**Background**

A foundry group casts aluminium car subframes and has to X-ray every one. At present people carry the castings into shielded rooms, and the beam stands idle while they do. The group's automation department will build automated industrial X-ray inspection cells for its own casting lines, twelve a year.

**Goals**

- Inspect castings of up to 1150 x 600 x 240 mm and 30 kg at 225 kV.
- Load and unload one casting while another is under the beam, with nobody lifting.
- From beam off to beam on with the next casting: 40 s at most.
- View any place on the casting with the beam up to 25 degrees either side of upright.
- Cost no more than 450,000 euros a cell, including labour.

**Constraints**

- The casting rests on the ends of two cross members, 48 mm wide and 490 mm apart. At its centre of gravity a 48 mm wide member can be reached from below, 60 mm above the casting's base.
- Leakage: at most 1 microsievert an hour, 100 mm from any outer surface.
- The cabinet, with all fittings but without what carries castings out in front, must fit in 5.0 x 2.8 m and under 3.0 m. The strip in front is fenced and free for loading.
- The hall crane lifts 25 t, and the cabinet is set down in one lift.
- Service access at least 1.2 m wide. Nobody may be shut in with the beam or the drives live.
- Supply: 400 V three-phase at 32 A, air at 6 bar, works cooling water.
- The plants' own fitters must be able to replace any motor, gear or bearing with trade parts, without a manufacturer's service.
- Foundry hall, three shifts, dust.

# The design

**What the brief turns into**

Three loads govern: a 30 kg casting held far out on a handling arm, about 10 t of shielding, and an arm that must not run off its track. Handbook tenth-value layers at 225 kV, interpolated, are about 2.3 mm of lead or 90 mm of concrete.

**Choices that fix the layout**

| Question | Option | Result |
|---|---|---|
| Shield | Concrete, 700 mm for the same effect as 18 mm of lead | Leaves 1.4 m inside a depth of 2.8 m: loses |
| | Lead, 18 mm, between steel sheets | Wall of 27 mm: taken |
| Casting in and out | Lock chamber 1.2 m long beside the room | 4.5 + 1.2 = 5.7 m long: loses |
| | Panel turning in the front wall, a fixture on each face | Loads during inspection: taken |
| Moving the beam | Fixed arm 1.4 m to the side | Uses 2.02 m of its 2.07 m reach at the far end, with nothing left for tilting: loses |
| | Fixed arm opposite | Wrist must come within 0.44 m of the arm's own axis, which folds the elbow into the rear wall: loses |
| | Arm on a 2.7 m track | Works at middle reach: taken |
| Service access | One leaf | About 960 kg by hand: loses |
| | Two leaves | About 480 and 540 kg, the heavier one with the lap over the joint: taken |

The cabinet is 4300 x 2300 x 2500 mm. Its lead covers about 50 m² at 204 kg/m², or 10 t.

**A panel that turns cannot lap its wall**

The panel is 2226 x 570 x 130 mm and sweeps a 2230 circle in a 2250 opening. Its chords and ribs are solid bars 120 mm deep, because they part the lead.

Gaps of 7 mm stay above and below, and 12 mm at the ends. Four lead bars behind the wall close them. Each moves 50 mm and ends 47 mm inside the opening, so it laps the panel by 35 to 40 mm. A long bar weighs about 80 to 90 kg, or up to 0.9 kN. Its two air cylinders give at least 990 N each.

A cam-driven rotary table turns the panel. With an estimated 330 kg m², 600 N m gives 1.8 rad/s², so half a turn at 80 deg/s takes about 3 s.

**One arm type for both places**

The loading arm carries the casting 815 mm beyond its wrist axis. The inspection arm carries a C-frame of about 40 kg with tube and detector, which loads the wrist less. One type therefore serves both: 24 arms a year share patterns and spares. A ready-made robot would tie the plants to its manufacturer's service.

| Axis | Casting alone, N m | With arm and gripper, estimated | Rated |
|---|---|---|---|
| J2 | 30 x 9.81 x 2.705 = 796 | 2800 | 3540 |
| J3 | 30 x 9.81 x 1.845 = 543 | 1120 | 1490 |
| J4 | 240 | 320 | 420 |
| J5 | 30 x 9.81 x 0.815 = 240 | 320 | 412 |

J1 carries no weight; its 2500 N m only accelerates. J6 has 122 N m. The casting alone would take 111 N m at a quarter turn, so it is carried level, where J6 is nearly unloaded.

Each cycloidal reducer brings its own angular contact bearings. J2's peak of 7.1 kN m puts about 30 MPa into the lower arm's thinnest section, taken as a 152 x 116 box with 13 mm walls.

Toes on the gripper's fingers pass under the casting's middle member, so it is held by shape. A spring keeps the jaws shut without air.

**The track and its ends**

The 3.8 m bed is not milled. Rails and rack lie on resin cast against a straightedge, which saves a large machine. The drive's 2.7 kN accelerates the 585 kg carriage and arm, and a motor rotor that counts as about 280 kg more, at 3.1 m/s².

If the carriage overruns at 1 m/s with the drive pushing, the absorber takes 293 J + 7 kN x 0.05 m = 643 J, and about 140 J more from the motor's rotor. It is rated for 1700 J.

**Materials and processes at twelve cells a year**

| Pieces | Material | Process and what it asks |
|---|---|---|
| Frame | S235 tube, mostly 100 x 100 x 8 | Sawn and welded; square cuts only |
| Skins, liners, floor | S235, 4 to 10 mm | Laser cut, butt-welded |
| Shield | Lead, 18 mm; doors 20 | Bought cut, bonded |
| Arm links | A356 | Sand cast; draft, and stock on seats |
| Arm base | Cast iron | Sand cast, milled |
| Stubs, flanges, pins | C45 | Turned |
| Pinions | 42CrMo4 | Hobbed, hardened, ground |
| C-frame, support arms | 6063-T6 profile | Sawn, drilled |
| Gripper beam | 5052-H32 | Laser cut, welded |
| Covers | PA12 | Powder printed; no tooling |
| Nests | Acetal | Milled |

Motors, reducers, rails, cylinders, tube, generator, detector, cooler and switches are bought.

**A stiff cable on a moving arm**

The high-voltage cable is 28 mm thick and needs ten diameters where it flexes. The track's energy chain bends at 300 mm. The cable lies 9 mm off the chain's middle, so it sees 291 mm, or 10.4 diameters. It follows the arm in three loose loops with the coolant hoses.

The arm's own harness runs through the hollow J1 and J4. A spare loop in the lower arm feeds J2 and J3. The main cables, water and air leave the cabinet through a lead-lined maze; five thin cords pass the front wall behind lead hoods.

**Assembly and service**

Floor plates, frame and wall liners are welded into one cage before it meets any lead. The cage is lowered onto the floor's lead and screwed to steel ties. Wall lead and skins follow, then table, shutters and panel. Track and inspection arm go in from above before the roof closes. Four eyes on the top rails lift the cabinet.

The arms' J1 and J2 motors stand outside; the other four come out behind covers. Six buttons in each arm's connector box release single brakes.

**Check**

- Casting size and 30 kg: met at full size, whose corners swing at 1022 mm in a half opening of 1125 mm; J2 to J5 hold the weight with an estimated 20% or more in hand.
- Loading during inspection: met.
- Exchange in 40 s: about 24 s (shutters 1, turn 3, warning signal 20) plus withdrawing the arms; to be timed.
- Beam tilt of 25 degrees: the arm's planned moves reach 30. Missed for one strip: from behind, the fixture's tie bar stops the beam 300 mm from the panel's axis, about 55 mm short of the edge of a casting 600 mm deep, which can lie at 245 mm; views of that strip from the ends, hose loops and clearances are to be tested. The C-frame's legs must grow by those 55 mm and a running clearance; the wrist's load and the room at the rear wall and under the table's hood have to be worked out again.
- Leakage: 18 / 2.3 gives nearly eight tenth-value layers; whether that meets 1 microsievert an hour has to be worked out from the tube's output, also through the panel's steel ribs, and then surveyed. Missed at one place: the ten floor ties under the track part the lead and have only steel over them. They must move along their joists, clear of the track's feet, and get lead caps like the five in front; the caps' room under the bed and the floor plates' bending between ties and feet have to be worked out.
- Size: met, 4505 x 2533 x 2617 mm over handles, mazes, pendants and eyes.
- Crane: met for weight, 19.65 t for the whole cell; plain M36 eyes (DIN 580) carry only 4 x 4.6 = 18.4 t straight up, so stronger ones are needed; their load at the slings' angle has to be worked out, then the lift tested.
- Access: met for the doorway, 1380 mm between the jambs' lead; the track, about 0.3 m high, stands behind part of it and leaves about 0.7 m beside it. Question to the buyer: does the 1.2 m apply to the doorway alone?
- Nobody shut in: stop and release buttons inside, interlocked doors and a search sign-off provide for it with the beam; to be tested. Missed for the drives: in the model the sign-off holds back only the beam. It must hold back the drives too, and opening a leaf must cancel it: with the interlocks alone, the arm could start once the leaves were shut on someone. The release buttons also give the sign-off, which must count only while a leaf is open, so that someone shut in who presses one doesn't clear the drives.
- Supply: 15 kW of about 22 kVA needs a power factor over 0.68; that and the drives' joint peaks have to be worked out. Met for air, as the shutters' 990 N need only 6 bar, and for water: the cooler's 3 kW covers the tube's 1.8 kW.
- Trade parts: met for motors, reducers and bearings; missed for the J1 and J4 pinions, which are made to drawing. Catalogue gears must replace them; tooth loads and centre distances have to be worked out.
- Cost: not costed; parts and labour have to be priced against 450,000 euros. One arm type, the resin bed, sand castings and printed covers serve it.
- Dust and three shifts: not shown; a filter for the fan, covers for rails and rack, and the life of reducers, rails and moving cables have to be worked out.

Weak spots that stay open:

- The cable loops limit J1, J4 and J6.
- The folded arm clears the door jamb by only about 30 mm in an overrun, an estimate. The C-frame's longer legs can use that up, so it has to be worked out again, then tested.
- The nests suit one casting pattern, and none under about 1080 mm long. Question to the buyer: do shorter ones come? Then the nests must reach further in.

I haven't drawn the changes to the floor ties, the lifting eyes, the C-frame's legs, the pinions and the sign-off into the model below yet, and I won't release it before they are put right.

design.py (build123d, millimetres) builds the pieces and their assembly, and ends with product, the parts list, where each made piece names the folder of its shop programs. Its other words: bodies: what moves as one, the first standing still; joins: how the copies of a body hold; joints: a tree, each at 0 in the pose drawn; stops: copies that meet at the end of a range; couples: gears, screws, belts and cables; followers: pushed along until they touch; cables: drawn only; order: each copy with the way it comes from, and how far; show: about six seconds of the product at work; stands: false if it is held, hung or bolted down; mounted: what a wall, door or bench holds; carries: the load of its use; yearly: how many are made in a year; spec: the ratings, loads, sizes and flows of such a product; drives: what moves each axis; tools: tool points with their payload; tolerances: datums, sizes and fits that matter, by piece. Part 1 of 7:

FILE: design.py
"""A shielded X-ray cell with a revolving panel, an inspection arm on a track, and a loading arm."""

import math
from bisect import bisect
from collections import defaultdict, namedtuple
from contextlib import contextmanager
from functools import cache
from itertools import accumulate

from build123d import *


# ---- Cabinet
LENGTH, DEPTH, HEIGHT = 4300, 2300, 2500
TUBE, TUBE_WALL = 100, 8  # square tube of base and frame
SKID_HIGH, SKID_WIDE, SKID_LONG, SKID_X = 100, 300, 1960, 290
BASE_LIP = 10  # the base stands out round the walls
SKIN, LEAD, LINER, DECK = 5, 18, 4, 10  # layers of the shield
WALL = SKIN + LEAD + LINER
BASE_TOP = SKID_HIGH + TUBE
DECK_TOP = BASE_TOP + DECK
FLOOR_LEAD_TOP = DECK_TOP + LEAD  # the floor's lead covers the whole plan, and the walls' lead stands on it
FLOOR_TOP = FLOOR_LEAD_TOP + DECK
FRAME_TOP = HEIGHT - WALL
RAIL_TOP = FLOOR_TOP + TUBE  # top of the frame's bottom rails
INSIDE = WALL + TUBE  # from the outer face to the frame's inner face
STUD_LONG = FRAME_TOP - TUBE - RAIL_TOP
BAY = (LENGTH - 2 * SKIN) / 3  # walls are butt-welded from sheets that the laser's table takes
QUARTERS = [LENGTH * k / 4 for k in (1, 2, 3)]
FLOOR_SEAM, FLOOR_TIE, FLOOR_TIE_ROW, FLOOR_TIE_CAP = 1750, 50, 178, 100  # steel ties stand on the deck over its joists, and the floor plates are screwed to them
EYE_SPOTS = [(x, y) for x in (QUARTERS[0], QUARTERS[2]) for y in (WALL + TUBE / 2, DEPTH - WALL - TUBE / 2)]
EYE_THREAD, EYE_PITCH, EYE_BOSS, EYE_SPIGOT, EYE_SPIGOT_LONG = 36, 4, 80, 50, 35
EYE_LEAD, JAMB_LEAD, LAP_LEAD = (400, 300), 400, 10  # lead on the frame, where the eyes and the hinges pass through the shield
LAMP_SPOTS = [(175, 2370), (300, 2370)]
LAMP_SCREWS, CORD_HOLE, WALL_FOOT = [(-20, 36), (20, 36)], 14, 5.5  # the foot of a lamp or a cradle, under its screws
CORD_CAP, CORD_CAP_DOWN, COLLAR = (70, 120, 63), 37, (136, 12, 100)  # lead hoods over the cord holes; bore, wall and length of the collars inside the mazes' ports
SIDE_MAZE, SIDE_MAZE_AT = (190, 490, 100), (325, 905)  # wide, high, deep; y and z of its middle
MAIN_MAZE, MAIN_MAZE_AT = (600, 420, 90), (DEPTH / 2, 2030)  # on the right end
SIDE_PORT, MAIN_PORT, MAZE_OUTLET = 115, 110, 38  # air and cable ways behind the mazes, and how far their outlets stand off the wall
MAZE_SOCKETS, MAZE_COUPLINGS, MAIN_VENTS_AT = (245, 185, 125, 65), (12, -22, -56), -182  # supply, arm, axes and signals; water in, water out and air
SOCKET_THREAD, COUPLING_THREAD = 40, 20
MAZE_VENT, MAZE_VENT_PITCH, MAZE_SIDE_LEAD = 22, 26, 10
FAN, FAN_SCREWS, FAN_PAD = (120, 38), 105, 8  # it draws air in by the main maze and blows it out by the side one
EARTH_Z, EARTH_U, EARTH_LUG = 1750, 130, (21, 3.4)  # earth studs, and where the wire leaves a lug
ROOF_COVER, ROOF_COVER_AT = (590, 200, 25), (3995, 110)
COVER_SHEET = 3
DUCT_Z, RISER_X = 1910, 4135  # the cable duct along the front wall

# ---- Opening and revolving panel
PIVOT_X, PIVOT_Y = LENGTH - 2696, 75
PANEL_ANGLE = 29  # from shut
PANEL_LONG, PANEL_THICK, PANEL_LOW, PANEL_HIGH = 2226, 130, 1015, 570  # swings in 2230
PANEL_CHORD, PANEL_RIB_WIDE, PANEL_END, PANEL_GAP = 40, 60, 8, 7  # chords and ribs are solid, since they part the lead
PANEL_LEAD_RIM = 8  # the panel's lead is turned up along chords, ribs and ends
PANEL_CORE = PANEL_THICK - 2 * SKIN
OPENING_WIDE = 2250
OPENING = (PIVOT_X - OPENING_WIDE / 2, PIVOT_X + OPENING_WIDE / 2, PANEL_LOW - PANEL_GAP, PANEL_LOW + PANEL_HIGH + PANEL_GAP)
LINING, REVEAL_DEEP = SKIN + LEAD, PIVOT_Y + PANEL_THICK / 2  # the reveals are steel over lead, and end flush with the panel's inner face
WALL_CUT = (OPENING[0] - LINING, OPENING[1] + LINING, OPENING[2] - LINING, OPENING[3] + LINING)
SURROUND, SURROUND_THICK = 75, 12
SEAM_X, SEAM_Z = WALL_CUT[1] + TUBE / 2, PANEL_LOW + PANEL_HIGH / 2
HUB_D, HUB_THICK, HUB_CIRCLE, HUB_GAP, HUB_PIN_LAND = 260, 35, 220, 3, 15  # the sill's lead runs over the table, up to the hub
HUB_ANGLES = [side * a for side in (1, -1) for a in (50, 70, 110, 130)]
TABLE_TOP, TABLE_HIGH, TABLE_RING, TABLE_BAY, TABLE_PLATE, TABLE_BOLTS = PANEL_LOW - HUB_THICK, 230, 400, 420, 20, 280
TABLE_FOOT = TABLE_TOP - TABLE_HIGH
LEAD_ROOM = 1  # each side, where cut or folded lead fits round steel
TABLE_CUT = (PIVOT_X - TABLE_BAY / 2, PIVOT_X + TABLE_BAY / 2, TABLE_FOOT - TABLE_PLATE, WALL_CUT[2])
LINED_CUT = (TABLE_CUT[0] - LEAD, TABLE_CUT[1] + LEAD, TABLE_CUT[2] - LEAD, WALL_CUT[2])  # the table's bay with its lead
HOOD_DEEP, HOOD_LUG_Z, HOOD_SCREWS = 161, 790, 60  # the lead hood over the table's inner half
CAM_AT, CAM_RATIO = (-205, -165, -145), 150  # the rotary table's motor face, from the middle of its top
JOURNAL_D, JOURNAL_LONG, JOURNAL_SUNK, TOP_PAD, TOP_BOLTS = 25, 220, 30, 15, 70  # top bearing
SENSOR_X, SENSOR_LONG, SENSOR_THREAD, FLAG = 1000, 140, (12, 1), (60, 30, 4)  # two safety switches and two flags prove each station
ARM_SPACING, ARM_TIP, ARM_FREE, ARM_WIDE, ARM_HIGH, ARM_LOW = 1130, 890, 658, 50, 90, 55
BRACKET, BRACKET_FOOT, BRACKET_TOP, BRACKET_HIGH, BRACKET_OUT = 8, 460, 90, 340, 230
BRACKET_SCREWS = [(x, y) for x in (-14, 14) for y in (150, 300)]
ARM_BOLTS = (60, 170)  # from the bracket's back plate
ARM_ROOT = PANEL_THICK / 2 + BRACKET
NEST_AT, NEST = (330, 820), (50, 110, 45)
NEST_SEAT, NEST_FLOOR, NEST_SCREWS, NEST_PLAY, NEST_CORNER, NEST_LEAD_IN = 50, 25, 80, 1, 6, 4
TIE_THICK, TIE_HIGH, TIE_RISE = 10, 60, 45
SAMPLE_WIDE, SAMPLE_RAIL, SAMPLE_HIGH, SAMPLE_MEMBER, SAMPLE_BAR = 1150, 420, 235, 54, NEST_SEAT - 2 * NEST_PLAY
SAMPLE_GRIP, SAMPLE_BRIDGE = 540, (60, 95)  # its middle member bridges the centre of gravity, where the gripper takes it

# ---- Shutters: a revolving panel can't lap its wall, so air cylinders draw four lead bars over its gaps from inside
# Along a shutter's travel, sizes count from the opening's edge, with the shutter open.
SHUTTER_WIDE, SHUTTER_BACK, SHUTTER_STROKE, SHUTTER_CLEAR, SHUTTER_LAP, SHUTTER_GAP = 120, 8, 50, 3, 70, 4
SHUTTER_Y = REVEAL_DEEP + SHUTTER_GAP  # head and sill; the two ends run behind them
END_SHUTTER_Y = SHUTTER_Y + SHUTTER_BACK + LEAD + SHUTTER_GAP
SHUTTER_SPAN, SHUTTER_BUMP, SHUTTER_BEND, SHUTTER_TAB, SHUTTER_SCREWS = 1300, 6, 12, 140, 110  # between two cylinders; round the table's hood
YOKE, YOKE_AT, CYLINDER, CYLINDER_AT, CYLINDER_DOWN = (146, 20, 60), 188, (148, 100, 62), 253, 64
CYLINDER_BORE, CYLINDER_ROD, CYLINDER_GUIDE, CYLINDER_SCREWS, CYLINDER_PAD = 50, 20, 25, (66, 50), 15
SHUTTER_SWITCH_U, SHUTTER_SWITCH_LONG, SWITCH_GAP = 97, 80, 3

# ---- Service doors
DOOR_Y, DOOR_Z, DOOR_WIDE, DOOR_HIGH, DOOR_GAP = 1260, 1305, 768, 2080, 4
DOOR_LINER, DOOR_LEAD, DOOR_RIM, JAMB_WIDE = 5, 20, 20, 150
DOOR_THICK = DOOR_LINER + DOOR_LEAD + SKIN
DOORWAY = (DOOR_Y - 700, DOOR_Y + 700, RAIL_TOP, 2 * DOOR_Z - RAIL_TOP)
HINGE_UP, HINGE_OFF, HINGE_OUT, LUG, LUG_R, HINGE_PIN, HINGE_BUSH, HINGE_WASHER, DOOR_SWING = 710, 35, 50, 25, 25, 20, 25, 2, 100
HINGE_PLAY, HINGE_REACH = 0.6, DOOR_WIDE + DOOR_GAP / 2 + HINGE_OFF  # up and down; from the doors' middle to the axis
HINGE_STACK = 3 * LUG + 2 * HINGE_WASHER + HINGE_PLAY
HANDLE_U, HANDLE_SPAN, HANDLE_OUT = 640, 250, 70
HANDLE_CAP = (60, 27)  # lead covers the heads of the handles' screws
SWITCH_U, SWITCH_X, SWITCH_WIDE, SWITCH_SCREWS, ACTUATOR_SEAT = 560, 55, 50, 60, 20.5  # interlocks, whose magnets hold the leaves shut
STOP_Z, STOP_SCREWS, STOP_BOX, BEACON_Z, BEACON_SCREWS = 1400, 150, (130, 68, 55), 1600, 90  # stop and release buttons and beacons inside
ASTRAGAL_WIDE, THRESHOLD_LEAD = 120, (180, 30)  # lead laps the leaves' meeting edges, and the astragal's two ends

# ---- Pendants
CRADLE_SPOTS = [(3830, 1440), (4010, 1110)]
CRADLE_WIDE, CRADLE_HIGH, CRADLE_LEAN, CRADLE_SCREWS = 150, 200, 22, 100
PENDANT_THICK, PENDANT_SOCKET_DOWN, SOCKET_BOSS = 45, 60, (44, 20)  # each pendant plugs in behind its cradle
HANK, HANK_TURNS, PENDANT_CORD = (46, -104, 88), (4, 3), 8  # 7 m of cord is wound round each cradle, in layers and turns

# ---- Track
TRACK_X, TRACK_Y, TRACK_LONG, TRACK_GAUGE, TRACK_STROKE = LENGTH / 2, 1650, 3800, 600, 2700
PAD, PAD_HOLES, FOOT_THICK = (120, 220, 20), 160, 12
BEAM_HIGH, SLEEPER_HIGH, SEAT = 150, 50, (60, 20)
BED_LOW = FLOOR_TOP + PAD[2] + FOOT_THICK
BED_TOP = BED_LOW + BEAM_HIGH
MIDDLE_SLEEPERS, BED_FEET = (-345, 345), (-1840, -690, 0, 690, 1840)  # the feet stand over the base's joists
GUIDE_LONG, GUIDE_WIDE, GUIDE_HIGH, GUIDE_PITCH, GUIDE_SINK = 3570, 45, 38, 105, 17  # profile rail, size 45
BLOCK_TOP, BLOCK_WIDE, BLOCK_LONG, BLOCK_BOLTS, BLOCK_SPAN = 60, 120, 140, (80, 100), 500
RESIN, RESIN_SHOULDER, RACK_RESIN = 2, (7, 6), 3  # levelling resin, cast against a master straightedge, gives rails and rack a true bed
CARRIAGE, GRIND = (700, 760, 24.4), 0.3  # ground on both faces from plate of 25
CARRIAGE_LOW = BED_TOP + SEAT[1] + RESIN + BLOCK_TOP
CARRIAGE_AT = -250  # from the track's middle
RACK_LONG, RACK, RACK_SCREWS, PINION_PITCH_R, GEARBOX_RATIO = 2880, 30, 250, 39, 10
DRIVE_DROP, DRIVE_Y, DRIVE_PLATE, GEARBOX_LONG, GEARBOX_CIRCLE = 85, -177, 20, 110, 100
DRIVE_SCREWS, PINION_OUT = (-100, -45, 45, 100), 40  # the gearbox's screw heads pass 10 from the rack
BUFFER_D, BUFFER_BODY, BUFFER_FLANGE, BUFFER_SCREWS, BUFFER_HOLE = 64, (120, 40), (90, 16), 70, 68  # shock absorbers, flanged to the stop plates' backs; the body behind and before that face
BUFFER_STROKE, BUFFER_ROD, BUFFER_HEAD, BUFFER_PISTON = 50, 19, (48, 15), (40, 10)  # the rod's steel head takes the carriage's edge
STOP_THICK, STOP_RIM = 30, 15
BUFFER_LONG = BUFFER_BODY[1] + BUFFER_STROKE + BUFFER_HEAD[1] - STOP_THICK  # before its stop plate
STOP_FACE = TRACK_STROKE / 2 + CARRIAGE[0] / 2 + BUFFER_LONG  # each stop plate stands between the beams, behind the last sleeper
BED_STATIONS = (TUBE / 2 - STOP_FACE, *MIDDLE_SLEEPERS, STOP_FACE - TUBE / 2)
MESH_SET, PINION_SCREW_Z = 1, 30  # the gearbox slides MESH_SET up or down to set the backlash
GENERATOR, GENERATOR_AT = (480, 380, 560), (3020, 420)
COOLER, COOLER_AT = (400, 380, 520), (3780, 420)
TERMINALS, TERMINALS_AT = (300, 360, 420), (3920, 850)
SHUTTER_VALVES_AT = (70, 90)  # on the terminal box
HOLDER_EYE, HOLDER_UP, HOLDER_SCREWS = 64, 75, 60  # holders of the energy chains
CHAIN_D, CHAIN_PITCH, CHAIN_Y, CHAIN_X, CHAIN_SPARE = 56, 90, 1135, 120, 100  # two round chains side by side; their moving ends stand CHAIN_X from the carriage's middle
HV_BEND, CHAIN_RAMP = 300, 320  # the chains' links stop at this radius, for the high-voltage cable; from its fixed holder each chain slopes down to the trough's floor
HV_LAID, DROP_Y = 160, 780  # the cable's bends where it lies still; it and the coolant hoses come down in front of the carriage's way
CHAIN_ARM, CHAIN_ARM_SCREWS, CHAIN_PAD, TROUGH_X = (100, 310, 12), (60, 60), (100, 170, 15), 1975
CHAIN_POST_TUBE, CHAIN_POST_VENT = (40, 80, 4), 12  # a post on the chain arm carries the chains' moving ends

# ---- Six-axis arm of 2 m, its wrist geared for a 30 kg part at the end of the gripper; the inner one is the same type
SHOULDER_OUT, SHOULDER_UP, LOWER_ARM, ELBOW_UP, FOREARM, FLANGE_OUT = 175, 550, 860, 110, 1030, 135
ARM_PLANE = -190  # where the lower arm meets both its reducers
RANGES = [(-180, 180), (-90, 150), (-180, 75), (-400, 400), (-120, 120), (-400, 400)]  # walls, track, fixtures and the tools' lines narrow these in the controller
SPEEDS = [175, 175, 175, 170, 170, 360]  # the wrist motors turn 6000 a minute at most
LOADER_AT, LOADER_HEADING, LOADER_POSE = (2915, -1570), 90, (60, -18.5, -24.5, 0, 83, 0)
LOADER_PLATE, LOADER_PLATE_SHIFT = (720, 640, 40), (-60, 100)
INSPECTOR_HEADING, INSPECTOR_POSE = 0, (0, -10, 47, 0, -37, 0)
LOADER_CLEAR, TRAVEL_POSE = (60, -32, -15, 0, 83, 0), (-78, -30, 61, 23, -101, 50)  # drawn back for the panel to turn; folded for a run along the whole track
FOOT, FOOT_BOLTS, BASE_DECK, BASE_D, BASE_REAR = (480, 396, 35), (400, 316), 165, 350, -230
BOX, BOX_SCREWS, BOX_Z = (200, 130, 70), (176, 102), 82  # connector box: wide, high, deep
BOARD, BOARD_HOLES, BOARD_X, BOARD_PLUG_X, STANDOFF, SOCKET_X = (114, 76, 1.6), (104, 66), -33, 45, 30, 55  # brake release board and socket
BUTTON_AT, BUTTON_PITCH, BUTTON_STAGGER, BUTTON_HOLE = (-29, -5), 10, 18, 14  # six buttons in two columns, a fingertip apart, each sunk in its own hole
TOGGLE_PLATE, TOGGLE_ROOM, TOGGLE_X, TOGGLE_PIN, TOGGLE_SCREWS = 20, 198, -320, (48, 48), (-205, 68)  # J1's stop: the turret's dog throws a pawl against one of two pins
PAWL, PAWL_BUSH, PAWL_PLAY = (76, 24, 25), 25, 1.4  # between its ends' centres, wide, thick
TOGGLE_DOWEL, DOG_ROOT = (20, 40), 52  # the pins back the pawl where the dog strikes it; the dog's nose widens to its root
DOG, DOG_CIRCLE, DOG_ANGLES = (260, 24, 20), 413, (-19.5, -6.5, 6.5, 19.5)  # reach, width of the nose, thickness
STOP_POST, STOP_SUNK, STOP_RUBBER, STOP_PAD = (40, 64), 17, (60, 50), 63  # J2 and J3 each have two posts, and a third with a rubber on the lower arm
STOP_CIRCLES, ELBOW_DOG_OFF, ELBOW_STOP_Y = ((172, 180), (170, 170)), 50, -128  # radii of the posts and of the rubber
MARK = (3, 3)  # each axis is set to zero by a dimple and a notch, or two dimples, that face each other
TURRET_R, TURRET_ROOF, HARNESS_PORT, DRUM_R, DRUM_NEAR, DRUM_PAD = 218, 338, 60, 200, 75, 100
J1_MOTOR_UP, MOTOR_PLATE = 345, (170, 225, 370, 20)  # the plate's width above and below, height, thickness
MOTOR_PLATE_SCREWS = (120, 230)
SPARE_LOOP = (50, -75, 100)  # half width, end and lead-in of the harness's loop in the lower arm's hub, from which J2 and J3 draw their slack
ARM_SEAT, ARM_FLOOR, ARM_WALL, ARM_HALF, ARM_WINDOWS = 70, 47, 13, 58, (265, LOWER_ARM - 265)  # the harness enters and leaves by the inner face, clear of the stops
ARM_MID = ARM_PLANE - ARM_SEAT
LOWER_ARM_ROWS = [(x, -half, half, -back, ARM_HALF, 5, 0) for x, half, back in
                  ((-134, 134, 62), (20, 134, 62), (270, 94, 62), (630, 76, 58), (LOWER_ARM - 15, 106, 58), (LOWER_ARM + 106, 106, 58))]
ARM_ENDS = [(0, 204, 240), (LOWER_ARM, 158, 196)]  # place, access hole, boss
HOUSING_REAR, HOUSING_FRONT, HOUSING_WALL, HOUSING_MOUTH, ELBOW_R, ELBOW_NEAR = -135, 200, 11, 180, 128, 133
ELBOW_ACCESS, REAR_ACCESS = 190, (130, 96)  # the motors of J3 and J4 are changed through these
HOUSING_ROWS = [(HOUSING_REAR, -122, 122, -122, 122, 3, 0), (10, -122, 122, -124, 124, 2.8, 0), (HOUSING_FRONT, -108, 108, -108, 108, 2, 0)]
REAR_COVER_ROWS = [(-260, -104, 104, -104, 104, 3, 0), (-200, -114, 114, -114, 114, 3, 0), (HOUSING_REAR, -122, 122, -122, 122, 3, 0)]
REAR_SCREWS, NOSE_CIRCLE, NOSE_D = (136, 124), 197, 214
J4_AT, TUBE_D, TUBE_END, TUBE_FLANGE, TUBE_CIRCLE = 300, 135, FOREARM - 350, 166, 147
WRIST_ROWS = [(TUBE_END - FOREARM, -83, 83, -83, 83, 2, 0), (-270, -80, 80, -92, 92, 3.5, 0), (-150, -80, 80, -92, 92, 4, 0), (-5, -88, 88, -92, 92, 4, 0),
              (88, -88, 88, -92, 92, 4, 0)]
FORK_GAP, FORK_ROOT, CHEEK, CHEEK_R, NECK_R, TRUNNION, TILT_PILOT = 72, -185, 100, 84, 62, 65, 5
CHEEK_SCREWS = [(x, side * y) for x, y in ((-95, 63), (-185, 55)) for side in (1, -1)]
BELT_PITCH, BELT_WIDE, BELT_TEETH, PULLEYS, BELT_SPAN, BELT_Y = 5, 15, 127, (20, 30), 254.88, -144  # HTD 635-5M
J5_PLATE, J5_PLATE_CIRCLE, J5_SPACER = (110, 8), 97, 25  # spacers bring the motor's shaft under the belt
STUB_CIRCLE, WRIST_BEARING = 45, (60, 78, 10)  # bearing 61812
TILT_D, TILT_HALF, TILT_BORE, TILT_CAP, CAP_CIRCLE, J6_AT = 128, 60, 92, 100, 108, 120
TOOL_D, TOOL_CIRCLE, TOOL_PILOT = 125, 100, 63  # ISO 9409-1-100-6-M8
PILOT, PRINT_WALL, DRAFT, STOCK, END_STOCK = 3, 3, 2, 3, 6  # stock on faces across and along a casting's pull

Reducer = namedtuple("Reducer", "flange body long front back carrier bore shaft case_screws out_screws through ratio rated kg adapter nose", defaults=[0, 5])
Bolts = namedtuple("Bolts", "circle count size")
REDUCERS = [  # cycloidal, with the sizes and ratings of their classes; front and back are the flange's faces, from the output face
    Reducer(390, 340, 105, 20, 55, 290, 84, 110, Bolts(366, 16, 12), Bolts(230, 12, 16), False, 34.8, 2548, 62),
    Reducer(295, 250, 131, 35, 70, 222, 0, 52, Bolts(274, 16, 12), Bolts(170, 12, 16), False, 139, 3724, 44),
    Reducer(238, 202, 104, 28, 56, 179, 0, 36, Bolts(220, 12, 10), Bolts(130, 12, 12), False, 125, 1600, 26, 18),
    Reducer(176, 146, 77, 8, 40, 124, 42, 54, Bolts(162, 12, 6), Bolts(102, 8, 8), True, 69, 420, 11.6),
    Reducer(159, 136, 65, 35, 47, 104, 0, 15, Bolts(147, 12, 6), Bolts(78, 10, 8), True, 141, 412, 6.3, nose=7),
    Reducer(123, 100, 46, 10, 25, 90, 0, 24, Bolts(112, 8, 5), Bolts(76, 8, 6), False, 67, 122, 3.2),
]
Motor = namedtuple("Motor", "side long lip pilot circle screw shaft reach key torque kg round angled", defaults=[False])
BIG_MOTOR = Motor(180, 265, 18, 114.3, 200, 12, 35, 79, 10, 30, 27, False)
TURRET_MOTOR = Motor(130, 300, 14, 110, 145, 8, 24, 68, 8, 19, 17, True)
MID_MOTOR = Motor(130, 190, 12, 110, 145, 8, 22, 58, 8, 14, 11, False)
ELBOW_MOTOR = MID_MOTOR._replace(angled=True)
SMALL_MOTOR = Motor(60, 140, 7, 50, 70, 5, 14, 30, 5, 2.4, 2.2, False)
SERVOS = (TURRET_MOTOR, BIG_MOTOR, ELBOW_MOTOR, SMALL_MOTOR, SMALL_MOTOR, SMALL_MOTOR)
Stage = namedtuple("Stage", "module pinion wheel face hub set_screw")  # the pinion's hub, and the size and length of its set screw
J1_STAGE, J4_STAGE = Stage(2.5, 22, 98, 25, 44, (6, 10)), Stage(1.25, 22, 66, 16, 23, (4, 5))
TIGHT, PRESS, SNUG, SLIP, EASY = 0.05, 0.01, 0.02, 0.06, 0.25  # on a diameter: interference of pins and of bearings; play of keyed hubs, pilots and wide spigots
TUBE_FIT, KEY_PLAY, WASHER = 0.09, 0.01, 1.6  # TUBE_FIT: interference of the thin centre tubes; keyways are DIN 6885 JS9
J1_SEAL, J4_SEAL, J1_SEAL_TOP = (80, 100, 10), (38, 52, 7), 324  # DIN 3760 seals on the centre tubes and O-rings under the motors close the spur stages' grease rooms
J1_O_RING, J4_O_RING = (118, 3), (54, 1.5)
PLUG, SMALL_PLUG, GREASE_Z, GREASE_ANGLE, NOSE_GREASE_Z = (16, 1.5, 10), (8, 1, 8), 283, 116, -81  # DIN 906: thread, pitch, length

# ---- Gripper, from the tool flange's face
GRIP_PLATE, GRIP_WIDE, GRIP_SHEET, GRIP_PAD = 15, 132, 4, 10
GRIP_SIDE = [(GRIP_PLATE, 100), (305, 115), (615, 38), (680, -90), (670, -140), (285, -140), (GRIP_PLATE, -90)]
VALVE, VALVE_X, CHUCK, CHUCK_X = (120, 110, 120), 360, (100, 190, 75), 610
JAW, JAW_OUT, JAW_STROKE, FINGER_THICK, FINGER_LONG, FINGER_PAD = (60, 30, 45), 75, 30, 15, 150, 3
PIN_BODY, PIN_Z, PIN_ROD, PIN_STROKE, PIN_SCREWS = (90, 100, 110), 175, (25, 120), 50, (70, 80)
FINGER_TOE = (136, 15)  # where it starts, and how far it reaches under the part

# ---- C-frame, from the tool flange's face
ADAPTER, PROFILE, SPINE, LEG, CORNER, CORNER_THICK = (220, 140, 20), 80, 1240, 730, 240, 6
BEAM_OUT, SADDLE_SPAN, SADDLE_THICK, SADDLE_WIDE, SADDLE_HIGH = 700, 170, 20, 170, 85  # the throat of 600 reaches the middle of a part 1150 long
XRAY_D, XRAY_LONG, WINDOW_CIRCLE = 124, 320, 54
DETECTOR, DETECTOR_SCREWS = (270, 270, 40), (200, 40)

# ---------------------------------------------------------------- Shared features

UP = (Align.CENTER, Align.CENTER, Align.MIN)
DOWN = (Align.CENTER, Align.CENTER, Align.MAX)
X, Y, Z = Vector(1, 0, 0), Vector(0, 1, 0), Vector(0, 0, 1)
PITCH = {3: 0.5, 4: 0.7, 5: 0.8, 6: 1, 8: 1.25, 10: 1.5, 12: 1.75, 16: 2, 20: 2.5}
CLEAR = {3: 3.4, 4: 4.5, 5: 5.5, 6: 6.6, 8: 9, 10: 11, 12: 13.5, 16: 17.5, 20: 22}
HEAD = {3: 5.5, 4: 7, 5: 8.5, 6: 10, 8: 13, 10: 16, 12: 18, 16: 24, 20: 30}
KEY = {3: 2.5, 4: 3, 5: 4, 6: 5, 8: 6, 10: 8, 12: 10, 16: 14, 20: 17}
Bore = namedtuple("Bore", "at along d depth tap thread kind pitch")


def frame(origin, x=X, z=Z):
    return Plane(origin=origin, x_dir=x, z_dir=z).location


def level(z):
    return Pos(0, 0, z)


def under(z=0):
    """A face at height z that looks down."""
    return frame((0, 0, z), X, -Z)


def ring(circle, count, start=None):
    start = 180 / count if start is None else start
    return [polar(circle / 2, start + 360 * k / count) for k in range(count)]


def polar(radius, angle):
    return radius * math.cos(math.radians(angle)), radius * math.sin(math.radians(angle))


def corners(wide, high):
    return [(x * wide / 2, y * high / 2) for x in (-1, 1) for y in (-1, 1)]


def row(pitch, count):
    return [(k - (count - 1) / 2) * pitch for k in range(count)]


def holes(face, spots, d, depth, kind="drill", tap=0, thread=0, pitch=0):
    """Holes that enter a face; kind is drill, ream, or flat for a counterbore."""
    plane = Plane(face)
    return [Bore(plane.from_local_coords((u, v, 0)), -plane.z_dir, d, depth, tap, thread, kind, pitch) for u, v in spots]


def clear(face, spots, size, depth):
    return holes(face, spots, CLEAR[size], depth)


def tapped(face, spots, size, thread, through=False, pitch=None):
    pitch = pitch or PITCH[size]
    return holes(face, spots, round(size - pitch + 0.01, 1), thread if through else math.ceil(thread + 3 * pitch), "through" if through else "drill", size, thread, pitch)


def drill(bores):
    """Cuts the holes out of the part that is being built; threads stand at their major diameter."""
    cutters = [Solid.make_cylinder(b.d / 2, b.depth, Plane(b.at, z_dir=b.along)) for b in bores if b.depth > b.thread]
    threads = [Solid.make_cylinder(b.tap / 2, b.thread, Plane(b.at, z_dir=b.along)) for b in bores if b.tap]
    for tools in (cutters, threads):
        if tools:
            add(tools, mode=Mode.SUBTRACT)


def threads(bores):
    """The tapped holes of a bought unit, for the parts list."""
    return [{"male": False, "d": b.tap, "pitch": b.pitch, "from": tuple(b.at), "to": tuple(b.at + b.along * b.thread)} for b in bores if b.tap]


def plate(outline, thick, bores=()):
    with BuildPart() as part:
        extrude(outline, amount=abs(thick), dir=Z * math.copysign(1, thick))
        drill(bores)
    return part.part


def oblong(wide, high, radius=0):
    with BuildSketch() as outline:
        RectangleRounded(wide, high, radius) if radius else Rectangle(wide, high)
    return outline.sketch


def outline_of(points, radius=0):
    with BuildSketch() as outline:
        with BuildLine():
            Polyline(*points, close=True)
        make_face()
        if radius:
            fillet(outline.vertices(), radius)
    return outline.sketch


def sheet(span, thick, cuts=(), bores=()):
    """A flat sheet over span (x0, x1, y0, y1), less windows (x0, x1, y0, y1) and ports (x, y, d)."""
    with BuildPart() as part:
        with BuildSketch():
            for k, cut in enumerate((span, *cuts)):
                mode = Mode.SUBTRACT if k else Mode.ADD
                if len(cut) == 4:
                    with Locations(((cut[0] + cut[1]) / 2, (cut[2] + cut[3]) / 2)):
                        Rectangle(cut[1] - cut[0], cut[3] - cut[2], mode=mode)
                else:
                    with Locations(cut[:2]):
                        Circle(cut[2] / 2, mode=mode)
        extrude(amount=thick)
        drill(bores)
    return part.part


def centred(wide, high):
    return -wide / 2, wide / 2, -high / 2, high / 2


Stock = namedtuple("Stock", "wide high wall long")


def bar(stock, bores=()):
    """A sawn length of tube or flat bar along x, about its middle; wide lies along y."""
    with BuildPart() as part:
        with BuildSketch(Plane.YZ):
            if stock.wall:
                RectangleRounded(stock.wide, stock.high, 1.5 * stock.wall)
                RectangleRounded(stock.wide - 2 * stock.wall, stock.high - 2 * stock.wall, 0.5 * stock.wall, mode=Mode.SUBTRACT)
            else:
                Rectangle(stock.wide, stock.high)
        extrude(amount=stock.long / 2, both=True)
        drill(bores)
    return part.part


def channel(stock):
    """A sawn length of channel along x, lying on its back."""
    with BuildPart() as part:
        Box(stock.long, stock.wide, stock.high, align=UP)
        with Locations(level(stock.wall)):
            Box(stock.long, stock.wide - 2 * stock.wall, stock.high, align=UP, mode=Mode.SUBTRACT)
    return part.part


def lock_nut(d, flats, high):
    with BuildPart() as nut:
        with BuildSketch():
            RegularPolygon(flats / 2, 6, major_radius=False)
            Circle(d / 2, mode=Mode.SUBTRACT)
        extrude(amount=high)
    return nut.part


def extrusion(section, long, bores=()):
    """A length of aluminium profile along x; section is its outline and then its voids."""
    with BuildPart() as part:
        with BuildSketch(Plane.YZ):
            add(outline_of(section[0]))
            for void in section[1:]:
                add(outline_of(void), mode=Mode.SUBTRACT)
        extrude(amount=long / 2, both=True)
        drill(bores)
    return part.part


def turned(profile, bores=()):
    """A piece revolved about z from its (radius, z) profile."""
    with BuildPart() as part:
        with BuildSketch(Plane.XZ):
            add(outline_of(profile))
        revolve(axis=Axis.Z)
        drill(bores)
    return part.part


def sleeve(bore, d, low, high):
    return turned([(bore / 2, low), (d / 2, low), (d / 2, high), (bore / 2, high)])


def tray(wide, long, deep, thick, bores=()):
    """A sheet on z = 0 with its four edges folded up on a radius of one thickness."""
    with BuildPart() as part:
        Box(wide - 4 * thick, long - 4 * thick, thick, align=UP)
        for turn, out, span in ((0, wide, long), (90, long, wide), (180, wide, long), (270, long, wide)):
            with BuildSketch(Plane(Rot(0, 0, turn) * Plane.XZ.location)):
                with Locations((out / 2 - 2 * thick, 2 * thick)):
                    Circle(2 * thick)
                    Circle(thick, mode=Mode.SUBTRACT)
                    Rectangle(2 * thick, 2 * thick, align=(Align.MIN, Align.MAX), mode=Mode.INTERSECT)
                with Locations((out / 2, 2 * thick)):
                    Rectangle(thick, deep - 2 * thick, align=(Align.MAX, Align.MIN))
            extrude(amount=span / 2 - 2 * thick, both=True)
        drill(bores)
    return part.part


def stadium(r0, r1, span):
    """The outline round a circle at the origin and a second one span along -x."""
    lean = math.degrees(math.asin((r0 - r1) / span))
    (ax, ay), (bx, by) = polar(r0, 90 + lean), polar(r1, 90 + lean)
    with BuildSketch() as outline:
        with BuildLine():
            ThreePointArc((ax, -ay), (r0, 0), (ax, ay))
            Line((ax, ay), (bx - span, by))
            ThreePointArc((bx - span, by), (-span - r1, 0), (bx - span, -by))
            Line((bx - span, -by), (ax, -ay))
        make_face()
    return outline.sketch


def gear_outline(module, teeth, backlash=0.1, steps=4):
    """Involute teeth of 20 degrees; the first tooth lies on +x."""
    pitch = module * teeth / 2
    base, root, tip = pitch * math.cos(math.radians(20)), pitch - 1.25 * module, pitch + module

    def half_tooth(radius):
        lean = math.acos(min(base / radius, 1))
        return math.degrees((math.pi * module - 2 * backlash) / (4 * pitch) + math.tan(math.radians(20)) - math.radians(20) - math.tan(lean) + lean)

    start = max(base, pitch - module)
    flank = [(r, half_tooth(r)) for r in (start + (tip - start) * k / steps for k in range(steps + 1))]
    if steps > 2:
        flank.insert(0, (root + 0.2 * module, flank[0][1] + math.degrees(0.05 * module / root)))
    flank.insert(0, (root, flank[0][1] + math.degrees(0.16 * module / root)))
    tooth = [(r, -a) for r, a in flank] + flank[::-1]
    return outline_of([polar(r, a + 360 * k / teeth) for k in range(teeth) for r, a in tooth])


def keyed_bore(motor, low, high):
    """The room that a motor's shaft and key take in a hub, which slides on by hand."""
    with BuildPart() as room:
        with BuildSketch(Plane.XY.offset(low)):
            Circle((motor.shaft + SNUG) / 2)
            Rectangle(keyway_top(motor), motor.key + KEY_PLAY, align=(Align.MIN, Align.CENTER))
        extrude(amount=high - low)
    return room.part


def parallel_key(motor, middle, long):
    with BuildPart() as key:
        with BuildSketch(Plane.YZ):
            with Locations((0, middle)):
                SlotOverall(long, motor.key, rotation=90)
        extrude(amount=keyway_top(motor) - 0.3)
    return key.part


def set_screw_face(z, radius):
    """On a hub, opposite the key."""
    return frame((-radius, 0, z), Y, -X)


def set_screw_hole(size, z, hub, shaft):
    return tapped(set_screw_face(z, hub / 2), [(0, 0)], size, (hub - shaft) / 2 + 1, True)


def keyway_top(motor):
    return motor.shaft / 2 + (2.3 if motor.key < 6 else 3.3)  # DIN 6885


# ---------------------------------------------------------------- Lofted bodies

def section(x, y0, y1, z0, z1, n, mid, slope, side):
    """The outline across X at x: y0 to y1 wide at height mid, z0 to z1 high. n: 2 an ellipse, 3 full, 6 nearly square; (above, below) if they differ. Both halves lean in from mid by slope, the draft."""
    y, half, edges = (y0 + y1) / 2, (y1 - y0) / 2, []
    for high, power in zip((z1 - mid, z0 - mid), n if isinstance(n, tuple) else (n, n)):
        if abs(high) < 1e-6:
            edges.append(Edge.make_line((x, y1, mid), (x, y0, mid)))
            continue
        lean = min(slope * abs(high), 0.6 * half)
        turns = [k * math.pi / 400 for k in range(401)]
        rise = [abs(math.sin(t)) ** (2 / power) if 0 < k < 400 else 0 for k, t in enumerate(turns)]
        fine = [Vector(x, y + (half - lean * r) * math.copysign(abs(math.cos(t)) ** (2 / power), math.cos(t)), mid + high * r) for t, r in zip(turns, rise)]
        run = [0, *accumulate((b - a).length for a, b in zip(fine, fine[1:]))]
        spots = [(bisect(run, s := run[-1] * k / 12) - 1, s) for k in range(1, 12)]
        points = [fine[0], *(fine[i] + (fine[i + 1] - fine[i]) * ((s - run[i]) / (run[i + 1] - run[i])) for i, s in spots), fine[-1]]
        ways = [Vector(0, -lean, way * high).normalized() * (run[-1] / 12) for way in (1, -1)]
        edges.append(Edge.make_spline(points, ways, parameters=list(range(13)), scale=False))
    return Wire([edges[side < 0], Edge.make_line((x, y0, mid), (x, y1, mid))] if side else edges)


def rounded(s, depth, how):
    """Rows that close the end s over depth: a "dome", a barrel about "y" or "z" (which narrows at its tip, for draft), or "flat" with an edge of that radius."""
    x, y0, y1, z0, z1, n, mid = s
    y, out = (y0 + y1) / 2, []
    for f in (0.12, 0.2, 0.3, 0.4, 0.5, 0.6, 0.7, 0.8, 0.87, 0.93, 0.97, 0.99, 1):
        fy, fz = {"dome": (f, f), "y": (1, f), "z": (f, 1 - (1 - f) ** 4 * 1.3), "flat": (1, 1)}[how]
        edge = abs(depth) * (1 - f) * (how == "flat")
        out.append((x + depth * (1 - math.sqrt(1 - f * f)), y + (y0 - y) * fy + edge, y + (y1 - y) * fy - edge, mid + (z0 - mid) * fz + edge, mid
                    + (z1 - mid) * fz - edge, n, mid))
    return out


def even(rows):
    """Rows at even steps, on curves that pass through the given ones and never overshoot them: a loft through uneven sections bulges."""
    flat = [(*r[:5], *(r[5] if isinstance(r[5], tuple) else (r[5], r[5])), r[6]) for r in rows]
    steps = [math.hypot(b[0] - a[0], max(abs(v - u) for u, v in zip(a[1:5], b[1:5]))) for a, b in zip(flat, flat[1:])]
    rates = [[(v - u) / h for u, v in zip(a, b)] for a, b, h in zip(flat, flat[1:], steps)]
    slopes = [rates[0], *([2 * p * q / (p + q) if p * q > 0 else 0 for p, q in zip(a, b)] for a, b in zip(rates, rates[1:])), rates[-1]]
    out, count = [], min(max(round(sum(steps) / 15), 20), 40)
    for i in range(count):
        s, k = i * sum(steps) / (count - 1), 0
        while k < len(steps) - 1 and s > steps[k]:
            s, k = s - steps[k], k + 1
        t, h = s / steps[k], steps[k]
        r = [(1 + 2 * t) * (1 - t) ** 2 * a + t * (1 - t) ** 2 * h * p + t * t * (3 - 2 * t) * b + t * t * (t - 1) * h * q
             for a, b, p, q in zip(flat[k], flat[k + 1], slopes[k], slopes[k + 1])]
        out.append((*r[:5], (r[5], r[6]), r[7]))
    return out


def laid(rows, wall, start, end, past):
    rows = [(*r[:5], r[5] if len(r) > 5 else 2.5, r[6] if len(r) > 6 else (r[3] + r[4]) / 2) for r in rows]
    if wall:
        slope = lambda k, i: (rows[min(k + 1, len(rows) - 1)][i] - rows[max(k - 1, 0)][i]) / (rows[min(k + 1, len(rows) - 1)][0] - rows[max(k - 1, 0)][0])
        rows = [(r[0], *(r[i] + wall * math.hypot(1, slope(k, i)) * (1 if i % 2 else -1) for i in range(1, 5)), *r[5:]) for k, r in enumerate(rows)]
    for way, how in ((1, start), (-1, end)):
        first, rest = (rows[0], rows[1:]) if way > 0 else (rows[-1], rows[-2::-1])
        first = (first[0] + way * (wall if how else -past * bool(wall)), *first[1:])
        rows = ((rounded(first, way * max(how[0] - wall, 1), how[1]) if how else [first]) + rest)[::way]
    return even(rows)


def body(rows, wall=0.0, start=None, end=None, side=0, past=1.0, draft=1.5, at=Plane.XY):
    """A smooth solid along X through rows (x, y0, y1, z0, z1, n, mid); n and mid may be left off; mid = z0 (a flat bottom) is for solid bodies with square or dome ends only.
    start, end: (depth, "dome", "y", "z" or "flat") closes that end inside the first or last x, round or with an edge radius, and the next row lies further in than depth; None cuts it square and leaves it open.
    With wall: the room inside, which runs past an open end. side: 1 or -1 gives only what lies above or below mid; a room then reaches 1 past it, so that a half shell is the one less the other. at: where X, Y and Z lie."""
    rows = [(*r[:6], r[6] - side * bool(wall)) for r in laid(rows, wall, start, end, past)]
    near = [(rows[max(k - 1, 0)], rows[min(k + 1, len(rows) - 1)]) for k in range(len(rows))]
    steep = [min(math.hypot(1, max(abs(b[1] - a[1]), abs(b[2] - a[2])) / (b[0] - a[0])), 4) for a, b in near]
    return Solid.make_loft([at * section(*r, math.tan(math.radians(draft)) * s, side) for r, s in zip(rows, steep)])


# ---------------------------------------------------------------- Base and frame

ACROSS = DEPTH - 2 * INSIDE
ALONG = LENGTH - 2 * INSIDE
HEADER_HIGH = 70
WIDE_SKID = Stock(SKID_WIDE, SKID_HIGH, TUBE_WALL, SKID_LONG)
MIDDLE_SKID = Stock(TUBE, SKID_HIGH, TUBE_WALL, SKID_LONG)
BASE_BEAM = Stock(TUBE, TUBE, TUBE_WALL, LENGTH + 2 * BASE_LIP - 2 * SKIN)
BASE_JOIST = Stock(TUBE, TUBE, TUBE_WALL, DEPTH + 2 * BASE_LIP - 2 * TUBE)
CORNER_POST = Stock(TUBE, TUBE, TUBE_WALL, FRAME_TOP - FLOOR_TOP)
BOTTOM_RAIL = TOP_RAIL = Stock(TUBE, TUBE, TUBE_WALL, ALONG)
CROSS_RAIL = THRESHOLD = Stock(TUBE, TUBE, TUBE_WALL, ACROSS)
STUD = Stock(TUBE, TUBE, TUBE_WALL, STUD_LONG)
DOOR_JAMB = Stock(JAMB_WIDE, TUBE, TUBE_WALL, STUD_LONG)
DOOR_HEADER = Stock(TUBE, HEADER_HIGH, TUBE_WALL, DOORWAY[1] - DOORWAY[0])
LINTEL = Stock(TUBE, TUBE, TUBE_WALL, WALL_CUT[1] - WALL_CUT[0])
SILL = Stock(TUBE, TUBE, TUBE_WALL, LINED_CUT[0] - WALL_CUT[0])
TABLE_POST = Stock(TUBE, TUBE, TUBE_WALL, TABLE_CUT[2] - RAIL_TOP)
SILL_POST = Stock(TUBE, TUBE, TUBE_WALL, WALL_CUT[2] - TUBE - RAIL_TOP)
DUCT, TROUGH = Stock(100, 50, 3, 3900), Stock(200, 50, 3, 2850)

SWITCH_OFF = DOOR_WIDE + DOOR_GAP / 2 - SWITCH_U  # from the doors' middle
SWITCH_SPOTS = [(side * SWITCH_OFF + u, WALL + TUBE / 2 - SWITCH_X) for side in (-1, 1) for u in row(SWITCH_SCREWS, 2)]
TOP_RAIL_HOLES = holes(level(TUBE / 2), [(x - LENGTH / 2, 0) for x in QUARTERS[::2]], EYE_SPIGOT, TUBE_WALL, "flat")
THRESHOLD_HOLES = tapped(level(TUBE / 2), [(u + DOOR_Y - DEPTH / 2, v) for u, v in SWITCH_SPOTS], 5, TUBE_WALL, True)
DOOR_HEADER_HOLES = tapped(under(-HEADER_HIGH / 2), [(u, -v) for u, v in SWITCH_SPOTS], 5, TUBE_WALL, True)
STOP_AT, EARTH_AT, BEACON_AT = (Pos(z - RAIL_TOP - STUD_LONG / 2, 0, TUBE / 2) for z in (STOP_Z, EARTH_Z, BEACON_Z))
STOP_SPOTS, BEACON_SPOTS = ([(u, 0) for u in row(pitch, 2)] for pitch in (STOP_SCREWS, BEACON_SCREWS))
SERVICE_STUD_HOLES = tapped(STOP_AT, STOP_SPOTS, 5, TUBE_WALL, True) + tapped(BEACON_AT, BEACON_SPOTS, 5, TUBE_WALL, True)
DOOR_JAMB_HOLES = SERVICE_STUD_HOLES + tapped(EARTH_AT, [(0, 0)], 8, TUBE_WALL, True)
HOOD_LUG_AT, HOOD_SPOTS = Pos(HOOD_LUG_Z - RAIL_TOP - SILL_POST.long / 2, 0, TUBE / 2), [(u, 0) for u in row(HOOD_SCREWS, 2)]
SILL_POST_HOLES = tapped(HOOD_LUG_AT, HOOD_SPOTS, 8, TUBE_WALL, True)
LINTEL_TOP = Pos(0, PIVOT_Y - WALL - TUBE / 2, TUBE / 2)
LINTEL_HOLES = holes(LINTEL_TOP, [(0, 0)], JOURNAL_D + 5, TUBE, "flat") + holes(LINTEL_TOP, [(-SENSOR_X, 0), (SENSOR_X, 0)], 14, TUBE)


def make_wide_skid():
    return bar(WIDE_SKID)


def make_middle_skid():
    return bar(MIDDLE_SKID)


def make_base_beam():
    return bar(BASE_BEAM)


def make_beam_cap():
    return plate(oblong(TUBE, TUBE, 1.5 * TUBE_WALL), SKIN)


def make_base_joist():
    return bar(BASE_JOIST)


def make_corner_post():
    return bar(CORNER_POST)


def make_bottom_rail():
    return bar(BOTTOM_RAIL)


def make_top_rail():
    return bar(TOP_RAIL, TOP_RAIL_HOLES)


def make_cross_rail():
    return bar(CROSS_RAIL)


def make_threshold():
    return bar(THRESHOLD, THRESHOLD_HOLES)


def make_stud():
    return bar(STUD)


def make_service_stud():
    return bar(STUD, SERVICE_STUD_HOLES)


def make_door_jamb():
    return bar(DOOR_JAMB, DOOR_JAMB_HOLES)


def make_door_header():
    return bar(DOOR_HEADER, DOOR_HEADER_HOLES)


def make_lintel():
    return bar(LINTEL, LINTEL_HOLES)


def make_sill():
    return bar(SILL)


def make_sill_post():
    return bar(SILL_POST, SILL_POST_HOLES)


def make_table_post():
    return bar(TABLE_POST)


def make_cable_duct():
    return channel(DUCT)


EYE_BOSS_PROFILE = [(EYE_THREAD / 2, -EYE_SPIGOT_LONG), (EYE_SPIGOT / 2 - 1.2, -EYE_SPIGOT_LONG), (EYE_SPIGOT / 2 - 0.2, 1 - EYE_SPIGOT_LONG), (EYE_SPIGOT / 2 - 0.2, 0),
                    (EYE_BOSS / 2, 0), (EYE_BOSS / 2, WALL - 1), (EYE_BOSS / 2 - 1, WALL), (EYE_THREAD / 2, WALL)]


def make_eye_boss():
    return turned(EYE_BOSS_PROFILE)


EYE_LEAD_SPAN = (-EYE_LEAD[0] / 2, EYE_LEAD[0] / 2, -TUBE / 2, EYE_LEAD[1] - TUBE / 2)  # under a top rail and a roof beam


def make_front_eye_lead():
    return sheet(EYE_LEAD_SPAN, LAP_LEAD)


def make_rear_eye_lead():
    return sheet(EYE_LEAD_SPAN, LAP_LEAD, [widened(centred(TUBE, TUBE), 7)])


def make_lifting_eye():
    with BuildPart() as eye:
        Cone(37.5, 28, 24, align=UP)
        Cylinder(EYE_THREAD / 2, 54, align=DOWN)
        with Locations(frame((0, 0, 60), X, Y)):
            Torus(44, 13)
    return eye.part


# ---------------------------------------------------------------- Shield: skin, lead and liner of each wall
# A wall's lead is laid in several sheets on elastic adhesive, and a maze's is burnt together; each is drawn whole, with no bond line
# The sheets' seams are lapped by lead strips, which are left out

def layer(inset, low, top):
    """The span of a long wall's layer."""
    return inset, LENGTH - inset, low, top


def widened(span, gap):
    return span[0] - gap, span[1] + gap, span[2] - gap, span[3] + gap


FRONT_SKIN, FRONT_LINER = layer(0, BASE_TOP, HEIGHT), layer(SKIN + LEAD, FLOOR_TOP, FRAME_TOP)
WALL_LEAD = layer(SKIN, FLOOR_LEAD_TOP, FRAME_TOP + LINER)
LAMP_PORTS = [(x, z - 20, CORD_HOLE) for x, z in LAMP_SPOTS]
PENDANT_PORTS = [(x, z - PENDANT_SOCKET_DOWN, CORD_HOLE) for x, z in CRADLE_SPOTS]
DRIVE_PORT = (PIVOT_X + CAM_AT[0] + 24 - MID_MOTOR.long, TABLE_FOOT - 35, CORD_HOLE)
CORD_PORTS = (DRIVE_PORT, *LAMP_PORTS, *PENDANT_PORTS)
HUB_ROOM = HUB_D / 2 + HUB_GAP
TABLE_WAY = ((*widened(TABLE_CUT, 1)[:3], TABLE_CUT[3]), (PIVOT_X - HUB_ROOM, PIVOT_X + HUB_ROOM, TABLE_TOP, PANEL_LOW))  # the table and the hub slide in from the front
FRONT_CUTS = (widened(OPENING, SKIN + 1), *TABLE_WAY, *CORD_PORTS)
FRONT_LINER_CUTS = (widened(WALL_CUT, 3), widened(LINED_CUT, 3), *CORD_PORTS)
LUG_SPOTS = [(DOOR_Y + u, DOOR_Z + v + w) for u, v in corners(2 * HINGE_REACH, 2 * HINGE_UP) for w in row(HINGE_STACK - LUG, 2)]


def left_cuts(gap):
    """The hinges' lugs pass through the wall to the jambs."""
    return DOORWAY, (*SIDE_MAZE_AT, SIDE_PORT), *((y - LUG_R - gap, y + LUG_R + gap, z - LUG / 2 - gap, z + LUG / 2 + gap) for y, z in LUG_SPOTS)


LEFT_CUTS, LEFT_LINER_CUTS = left_cuts(1), left_cuts(7)  # the liner leaves room for the welds
RIGHT_CUTS = ((*MAIN_MAZE_AT, MAIN_PORT),)

ROOF_CUTS = [(x, y, EYE_BOSS + 2) for x, y in EYE_SPOTS]
UPPER_FRONT_SKIN_HOLES = tapped(level(SKIN), [(x + u, z + v) for x, z in LAMP_SPOTS for u, v in LAMP_SCREWS], 4, SKIN, True)
CRADLE_FIXINGS = [(u, 40) for u in row(CRADLE_SCREWS, 2)]
RIGHT_FRONT_SKIN_HOLES = tapped(level(SKIN), [(x + u, z + v) for x, z in CRADLE_SPOTS for u, v in CRADLE_FIXINGS], 4, SKIN, True)


def front_sheet(span, part, thick, bores=(), cuts=FRONT_CUTS):
    x0, x1, z0, z1 = span
    share = {"lower": (x0, SEAM_X, z0, SEAM_Z), "upper": (x0, SEAM_X, SEAM_Z, z1), "right": (SEAM_X, x1, z0, z1)}[part]
    return sheet(share, thick, cuts, bores)


def make_lower_front_skin():
    return front_sheet(FRONT_SKIN, "lower", SKIN)


def make_upper_front_skin():
    return front_sheet(FRONT_SKIN, "upper", SKIN, UPPER_FRONT_SKIN_HOLES)


def make_right_front_skin():
    return front_sheet(FRONT_SKIN, "right", SKIN, RIGHT_FRONT_SKIN_HOLES)


def make_lower_front_liner():
    return front_sheet(FRONT_LINER, "lower", LINER, cuts=FRONT_LINER_CUTS)


def make_upper_front_liner():
    return front_sheet(FRONT_LINER, "upper", LINER, cuts=FRONT_LINER_CUTS)


def make_right_front_liner():
    return front_sheet(FRONT_LINER, "right", LINER, cuts=FRONT_LINER_CUTS)


def make_front_lead():
    return sheet(WALL_LEAD, LEAD, FRONT_CUTS)


REAR_LINER_WIDE = (LENGTH - 2 * (SKIN + LEAD)) / 4


def make_rear_skin():
    return sheet((0, LENGTH / 4, BASE_TOP, HEIGHT), SKIN)


def make_rear_liner():
    return sheet((0, REAR_LINER_WIDE, FLOOR_TOP, FRAME_TOP), LINER)


def make_rear_lead():
    return sheet(WALL_LEAD, LEAD)


END_LEAD = (SKIN + LEAD, DEPTH - SKIN - LEAD, FLOOR_LEAD_TOP, FRAME_TOP + LINER)


def make_near_door_wall_skin():
    return sheet((SKIN, DOOR_Y, BASE_TOP, HEIGHT), SKIN, LEFT_CUTS)


def make_far_door_wall_skin():
    return sheet((DOOR_Y, DEPTH - SKIN, BASE_TOP, HEIGHT), SKIN, LEFT_CUTS)


def make_near_door_wall_liner():
    return sheet((WALL, DOOR_Y, FLOOR_TOP, FRAME_TOP), LINER, LEFT_LINER_CUTS)


def make_far_door_wall_liner():
    return sheet((DOOR_Y, DEPTH - WALL, FLOOR_TOP, FRAME_TOP), LINER, LEFT_LINER_CUTS)


def make_door_wall_lead():
    return sheet(END_LEAD, LEAD, LEFT_CUTS)


def make_end_skin():
    return sheet((SKIN, DEPTH / 2, BASE_TOP, HEIGHT), SKIN, RIGHT_CUTS)


def make_end_liner():
    return sheet((WALL, DEPTH / 2, FLOOR_TOP, FRAME_TOP), LINER, RIGHT_CUTS)


def make_end_lead():
    return sheet(END_LEAD, LEAD, RIGHT_CUTS)


def make_outer_roof_skin():
    return sheet((SKIN, SKIN + BAY, SKIN, DEPTH - SKIN), SKIN, ROOF_CUTS)


def make_middle_roof_skin():
    return sheet(centred(BAY, DEPTH - 2 * SKIN), SKIN)


def make_outer_roof_liner():
    return sheet((SKIN + LEAD, SKIN + BAY, SKIN + LEAD, DEPTH - SKIN - LEAD), LINER, [(x, y, d + 14) for x, y, d in ROOF_CUTS])


def make_middle_roof_liner():
    return sheet(centred(BAY, DEPTH - 2 * (SKIN + LEAD)), LINER)


def make_roof_lead():
    return sheet((SKIN, LENGTH - SKIN, SKIN, DEPTH - SKIN), LEAD, ROOF_CUTS)


def make_deck_plate():
    return sheet(centred(BAY, DEPTH - 2 * SKIN), DECK)


FLOOR_TIE_SPOTS = [(TRACK_X + x, y) for x in BED_FEET for y in (FLOOR_TIE_ROW, *(TRACK_Y + v for v in row(TRACK_GAUGE, 2)))]
FLOOR_TIE_PROFILE = [(0, 0), (FLOOR_TIE / 2 - 5, 0), (FLOOR_TIE / 2, 5), (FLOOR_TIE / 2, LEAD), (0, LEAD)]  # the chamfer takes its weld
FLOOR_TIE_HOLES = tapped(level(LEAD), [(0, 0)], 16, LEAD, True)
TIE_HEAD_ROOM = (32, 17)


def make_floor_tie():
    return turned(FLOOR_TIE_PROFILE, FLOOR_TIE_HOLES)


def make_floor_tie_lead():
    return plate(oblong(FLOOR_TIE_CAP, FLOOR_TIE_CAP), LEAD + TIE_HEAD_ROOM[1], holes(under(), [(0, 0)], *TIE_HEAD_ROOM))


def make_floor_lead():
    return sheet((SKIN, LENGTH - SKIN, SKIN, DEPTH - SKIN), LEAD, [(x, y, FLOOR_TIE + 2) for x, y in FLOOR_TIE_SPOTS])


def floor_sheet(x0, x1):
    return sheet((x0, x1, SKIN + LEAD, DEPTH - SKIN - LEAD), DECK, [(x, y, CLEAR[16] + 2) for x, y in FLOOR_TIE_SPOTS])


def make_floor_plate():
    return floor_sheet(SKIN + LEAD, FLOOR_SEAM)


def make_middle_floor_plate():
    return floor_sheet(FLOOR_SEAM, LENGTH - FLOOR_SEAM)


def maze_floor(size):
    """The outside of a maze cover's lower flange."""
    return frame((0, size[1] / 2, size[2] - MAZE_OUTLET), X, Y)


def maze_vents(size, count, middle=0):
    return holes(maze_floor(size), [(middle + u, v) for u in row(MAZE_VENT_PITCH, count) for v in row(MAZE_VENT_PITCH, 2)], MAZE_VENT, COVER_SHEET)


SIDE_MAZE_HOLES = maze_vents(SIDE_MAZE, 6)
MAIN_MAZE_HOLES = maze_vents(MAIN_MAZE, 7, MAIN_VENTS_AT) + [b for places, d in ((MAZE_SOCKETS, SOCKET_THREAD), (MAZE_COUPLINGS, COUPLING_THREAD))
                                                             for b in holes(maze_floor(MAIN_MAZE), [(u, 0) for u in places], d + 0.5, COVER_SHEET)]


def lead_hood(wide, high, deep):
    """A back and three sides; air and cable leave by the open one."""
    with BuildPart() as hood:
        Box(wide, high, deep, align=UP)
        with Locations((0, MAZE_SIDE_LEAD, LEAD)):
            Box(wide - 2 * MAZE_SIDE_LEAD, high, deep, align=UP, mode=Mode.SUBTRACT)
    return hood.part


def maze_lead(size):
    return lead_hood(size[0] - 14, size[1] - 14, size[2] - COVER_SHEET)


def make_cord_lead():
    return lead_hood(*CORD_CAP)


def make_collar_lead():
    """It keeps rays from slanting through a port to the maze's open side."""
    bore, wall, long = COLLAR
    return sheet(centred(bore + 2 * wall, bore + 2 * wall), long, [centred(bore, bore)])


def make_port_grommet():
    r = MAIN_PORT / 2 + 0.2
    return turned([(r - 4, -WALL - 2), (r - 1, -WALL - 2), (r, -WALL), (r, 0), (r + 7, 0), (r + 7, 3), (r - 2, 3), (r - 4, 1)])


def make_bulkhead_coupling():
    r = COUPLING_THREAD / 2
    return turned([(4.5, -24), (6, -24), (6, -14), (r, -14), (r, 0), (13.5, 0), (13.5, 6), (11, 6), (11, 34), (6, 34), (6, 12), (4.5, 12)])


def make_coupling_nut():
    return lock_nut(COUPLING_THREAD, 24, 3)


def make_side_maze_cover():
    return tray(*SIDE_MAZE, COVER_SHEET, SIDE_MAZE_HOLES)


def make_side_maze_lead():
    return maze_lead(SIDE_MAZE)


def make_main_maze_cover():
    return tray(*MAIN_MAZE, COVER_SHEET, MAIN_MAZE_HOLES)


def make_main_maze_lead():
    return maze_lead(MAIN_MAZE)


FAN_SPOTS = corners(FAN_SCREWS, FAN_SCREWS)
FAN_PAD_HOLES = tapped(level(FAN_PAD), FAN_SPOTS, 4, FAN_PAD, True)


def make_fan_pad():
    return sheet(centred(FAN[0] + 10, FAN[0] + 10), FAN_PAD, [(0, 0, SIDE_PORT)], FAN_PAD_HOLES)


def make_fan_frame():
    """Its struts carry the motor and a finger guard."""
    side, deep = FAN
    with BuildPart() as housing:
        extrude(oblong(side, side, 6), amount=deep)
        Cylinder(SIDE_PORT / 2, deep, align=UP, mode=Mode.SUBTRACT)
        with BuildSketch(Plane.XY.offset(deep)):
            for radius, mode in zip((50, 48, 40, 38, 30), (Mode.ADD, Mode.SUBTRACT) * 3):
                Circle(radius, mode=mode)
            Rectangle(side - 2, 4)
            Rectangle(4, side - 2)
        extrude(amount=-4.5)
        drill(clear(level(deep), FAN_SPOTS, 4, deep))
    return housing.part


def make_fan_rotor():
    with BuildPart() as rotor:
        with Locations(level(1)):
            Cylinder(27, FAN[1] - 5.6, align=UP)
        with Locations(*[Rot(0, 0, 72 * k) * Pos(38, 0, 17) * Rot(40, 0, 0) for k in range(5)]):
            Box(30, 36, 1.5)
    return rotor.part


def make_earth_stud():
    return turned([(0, 0), (4.5, 0), (4.5, 1), (4, 1), (4, 16), (0, 16)])
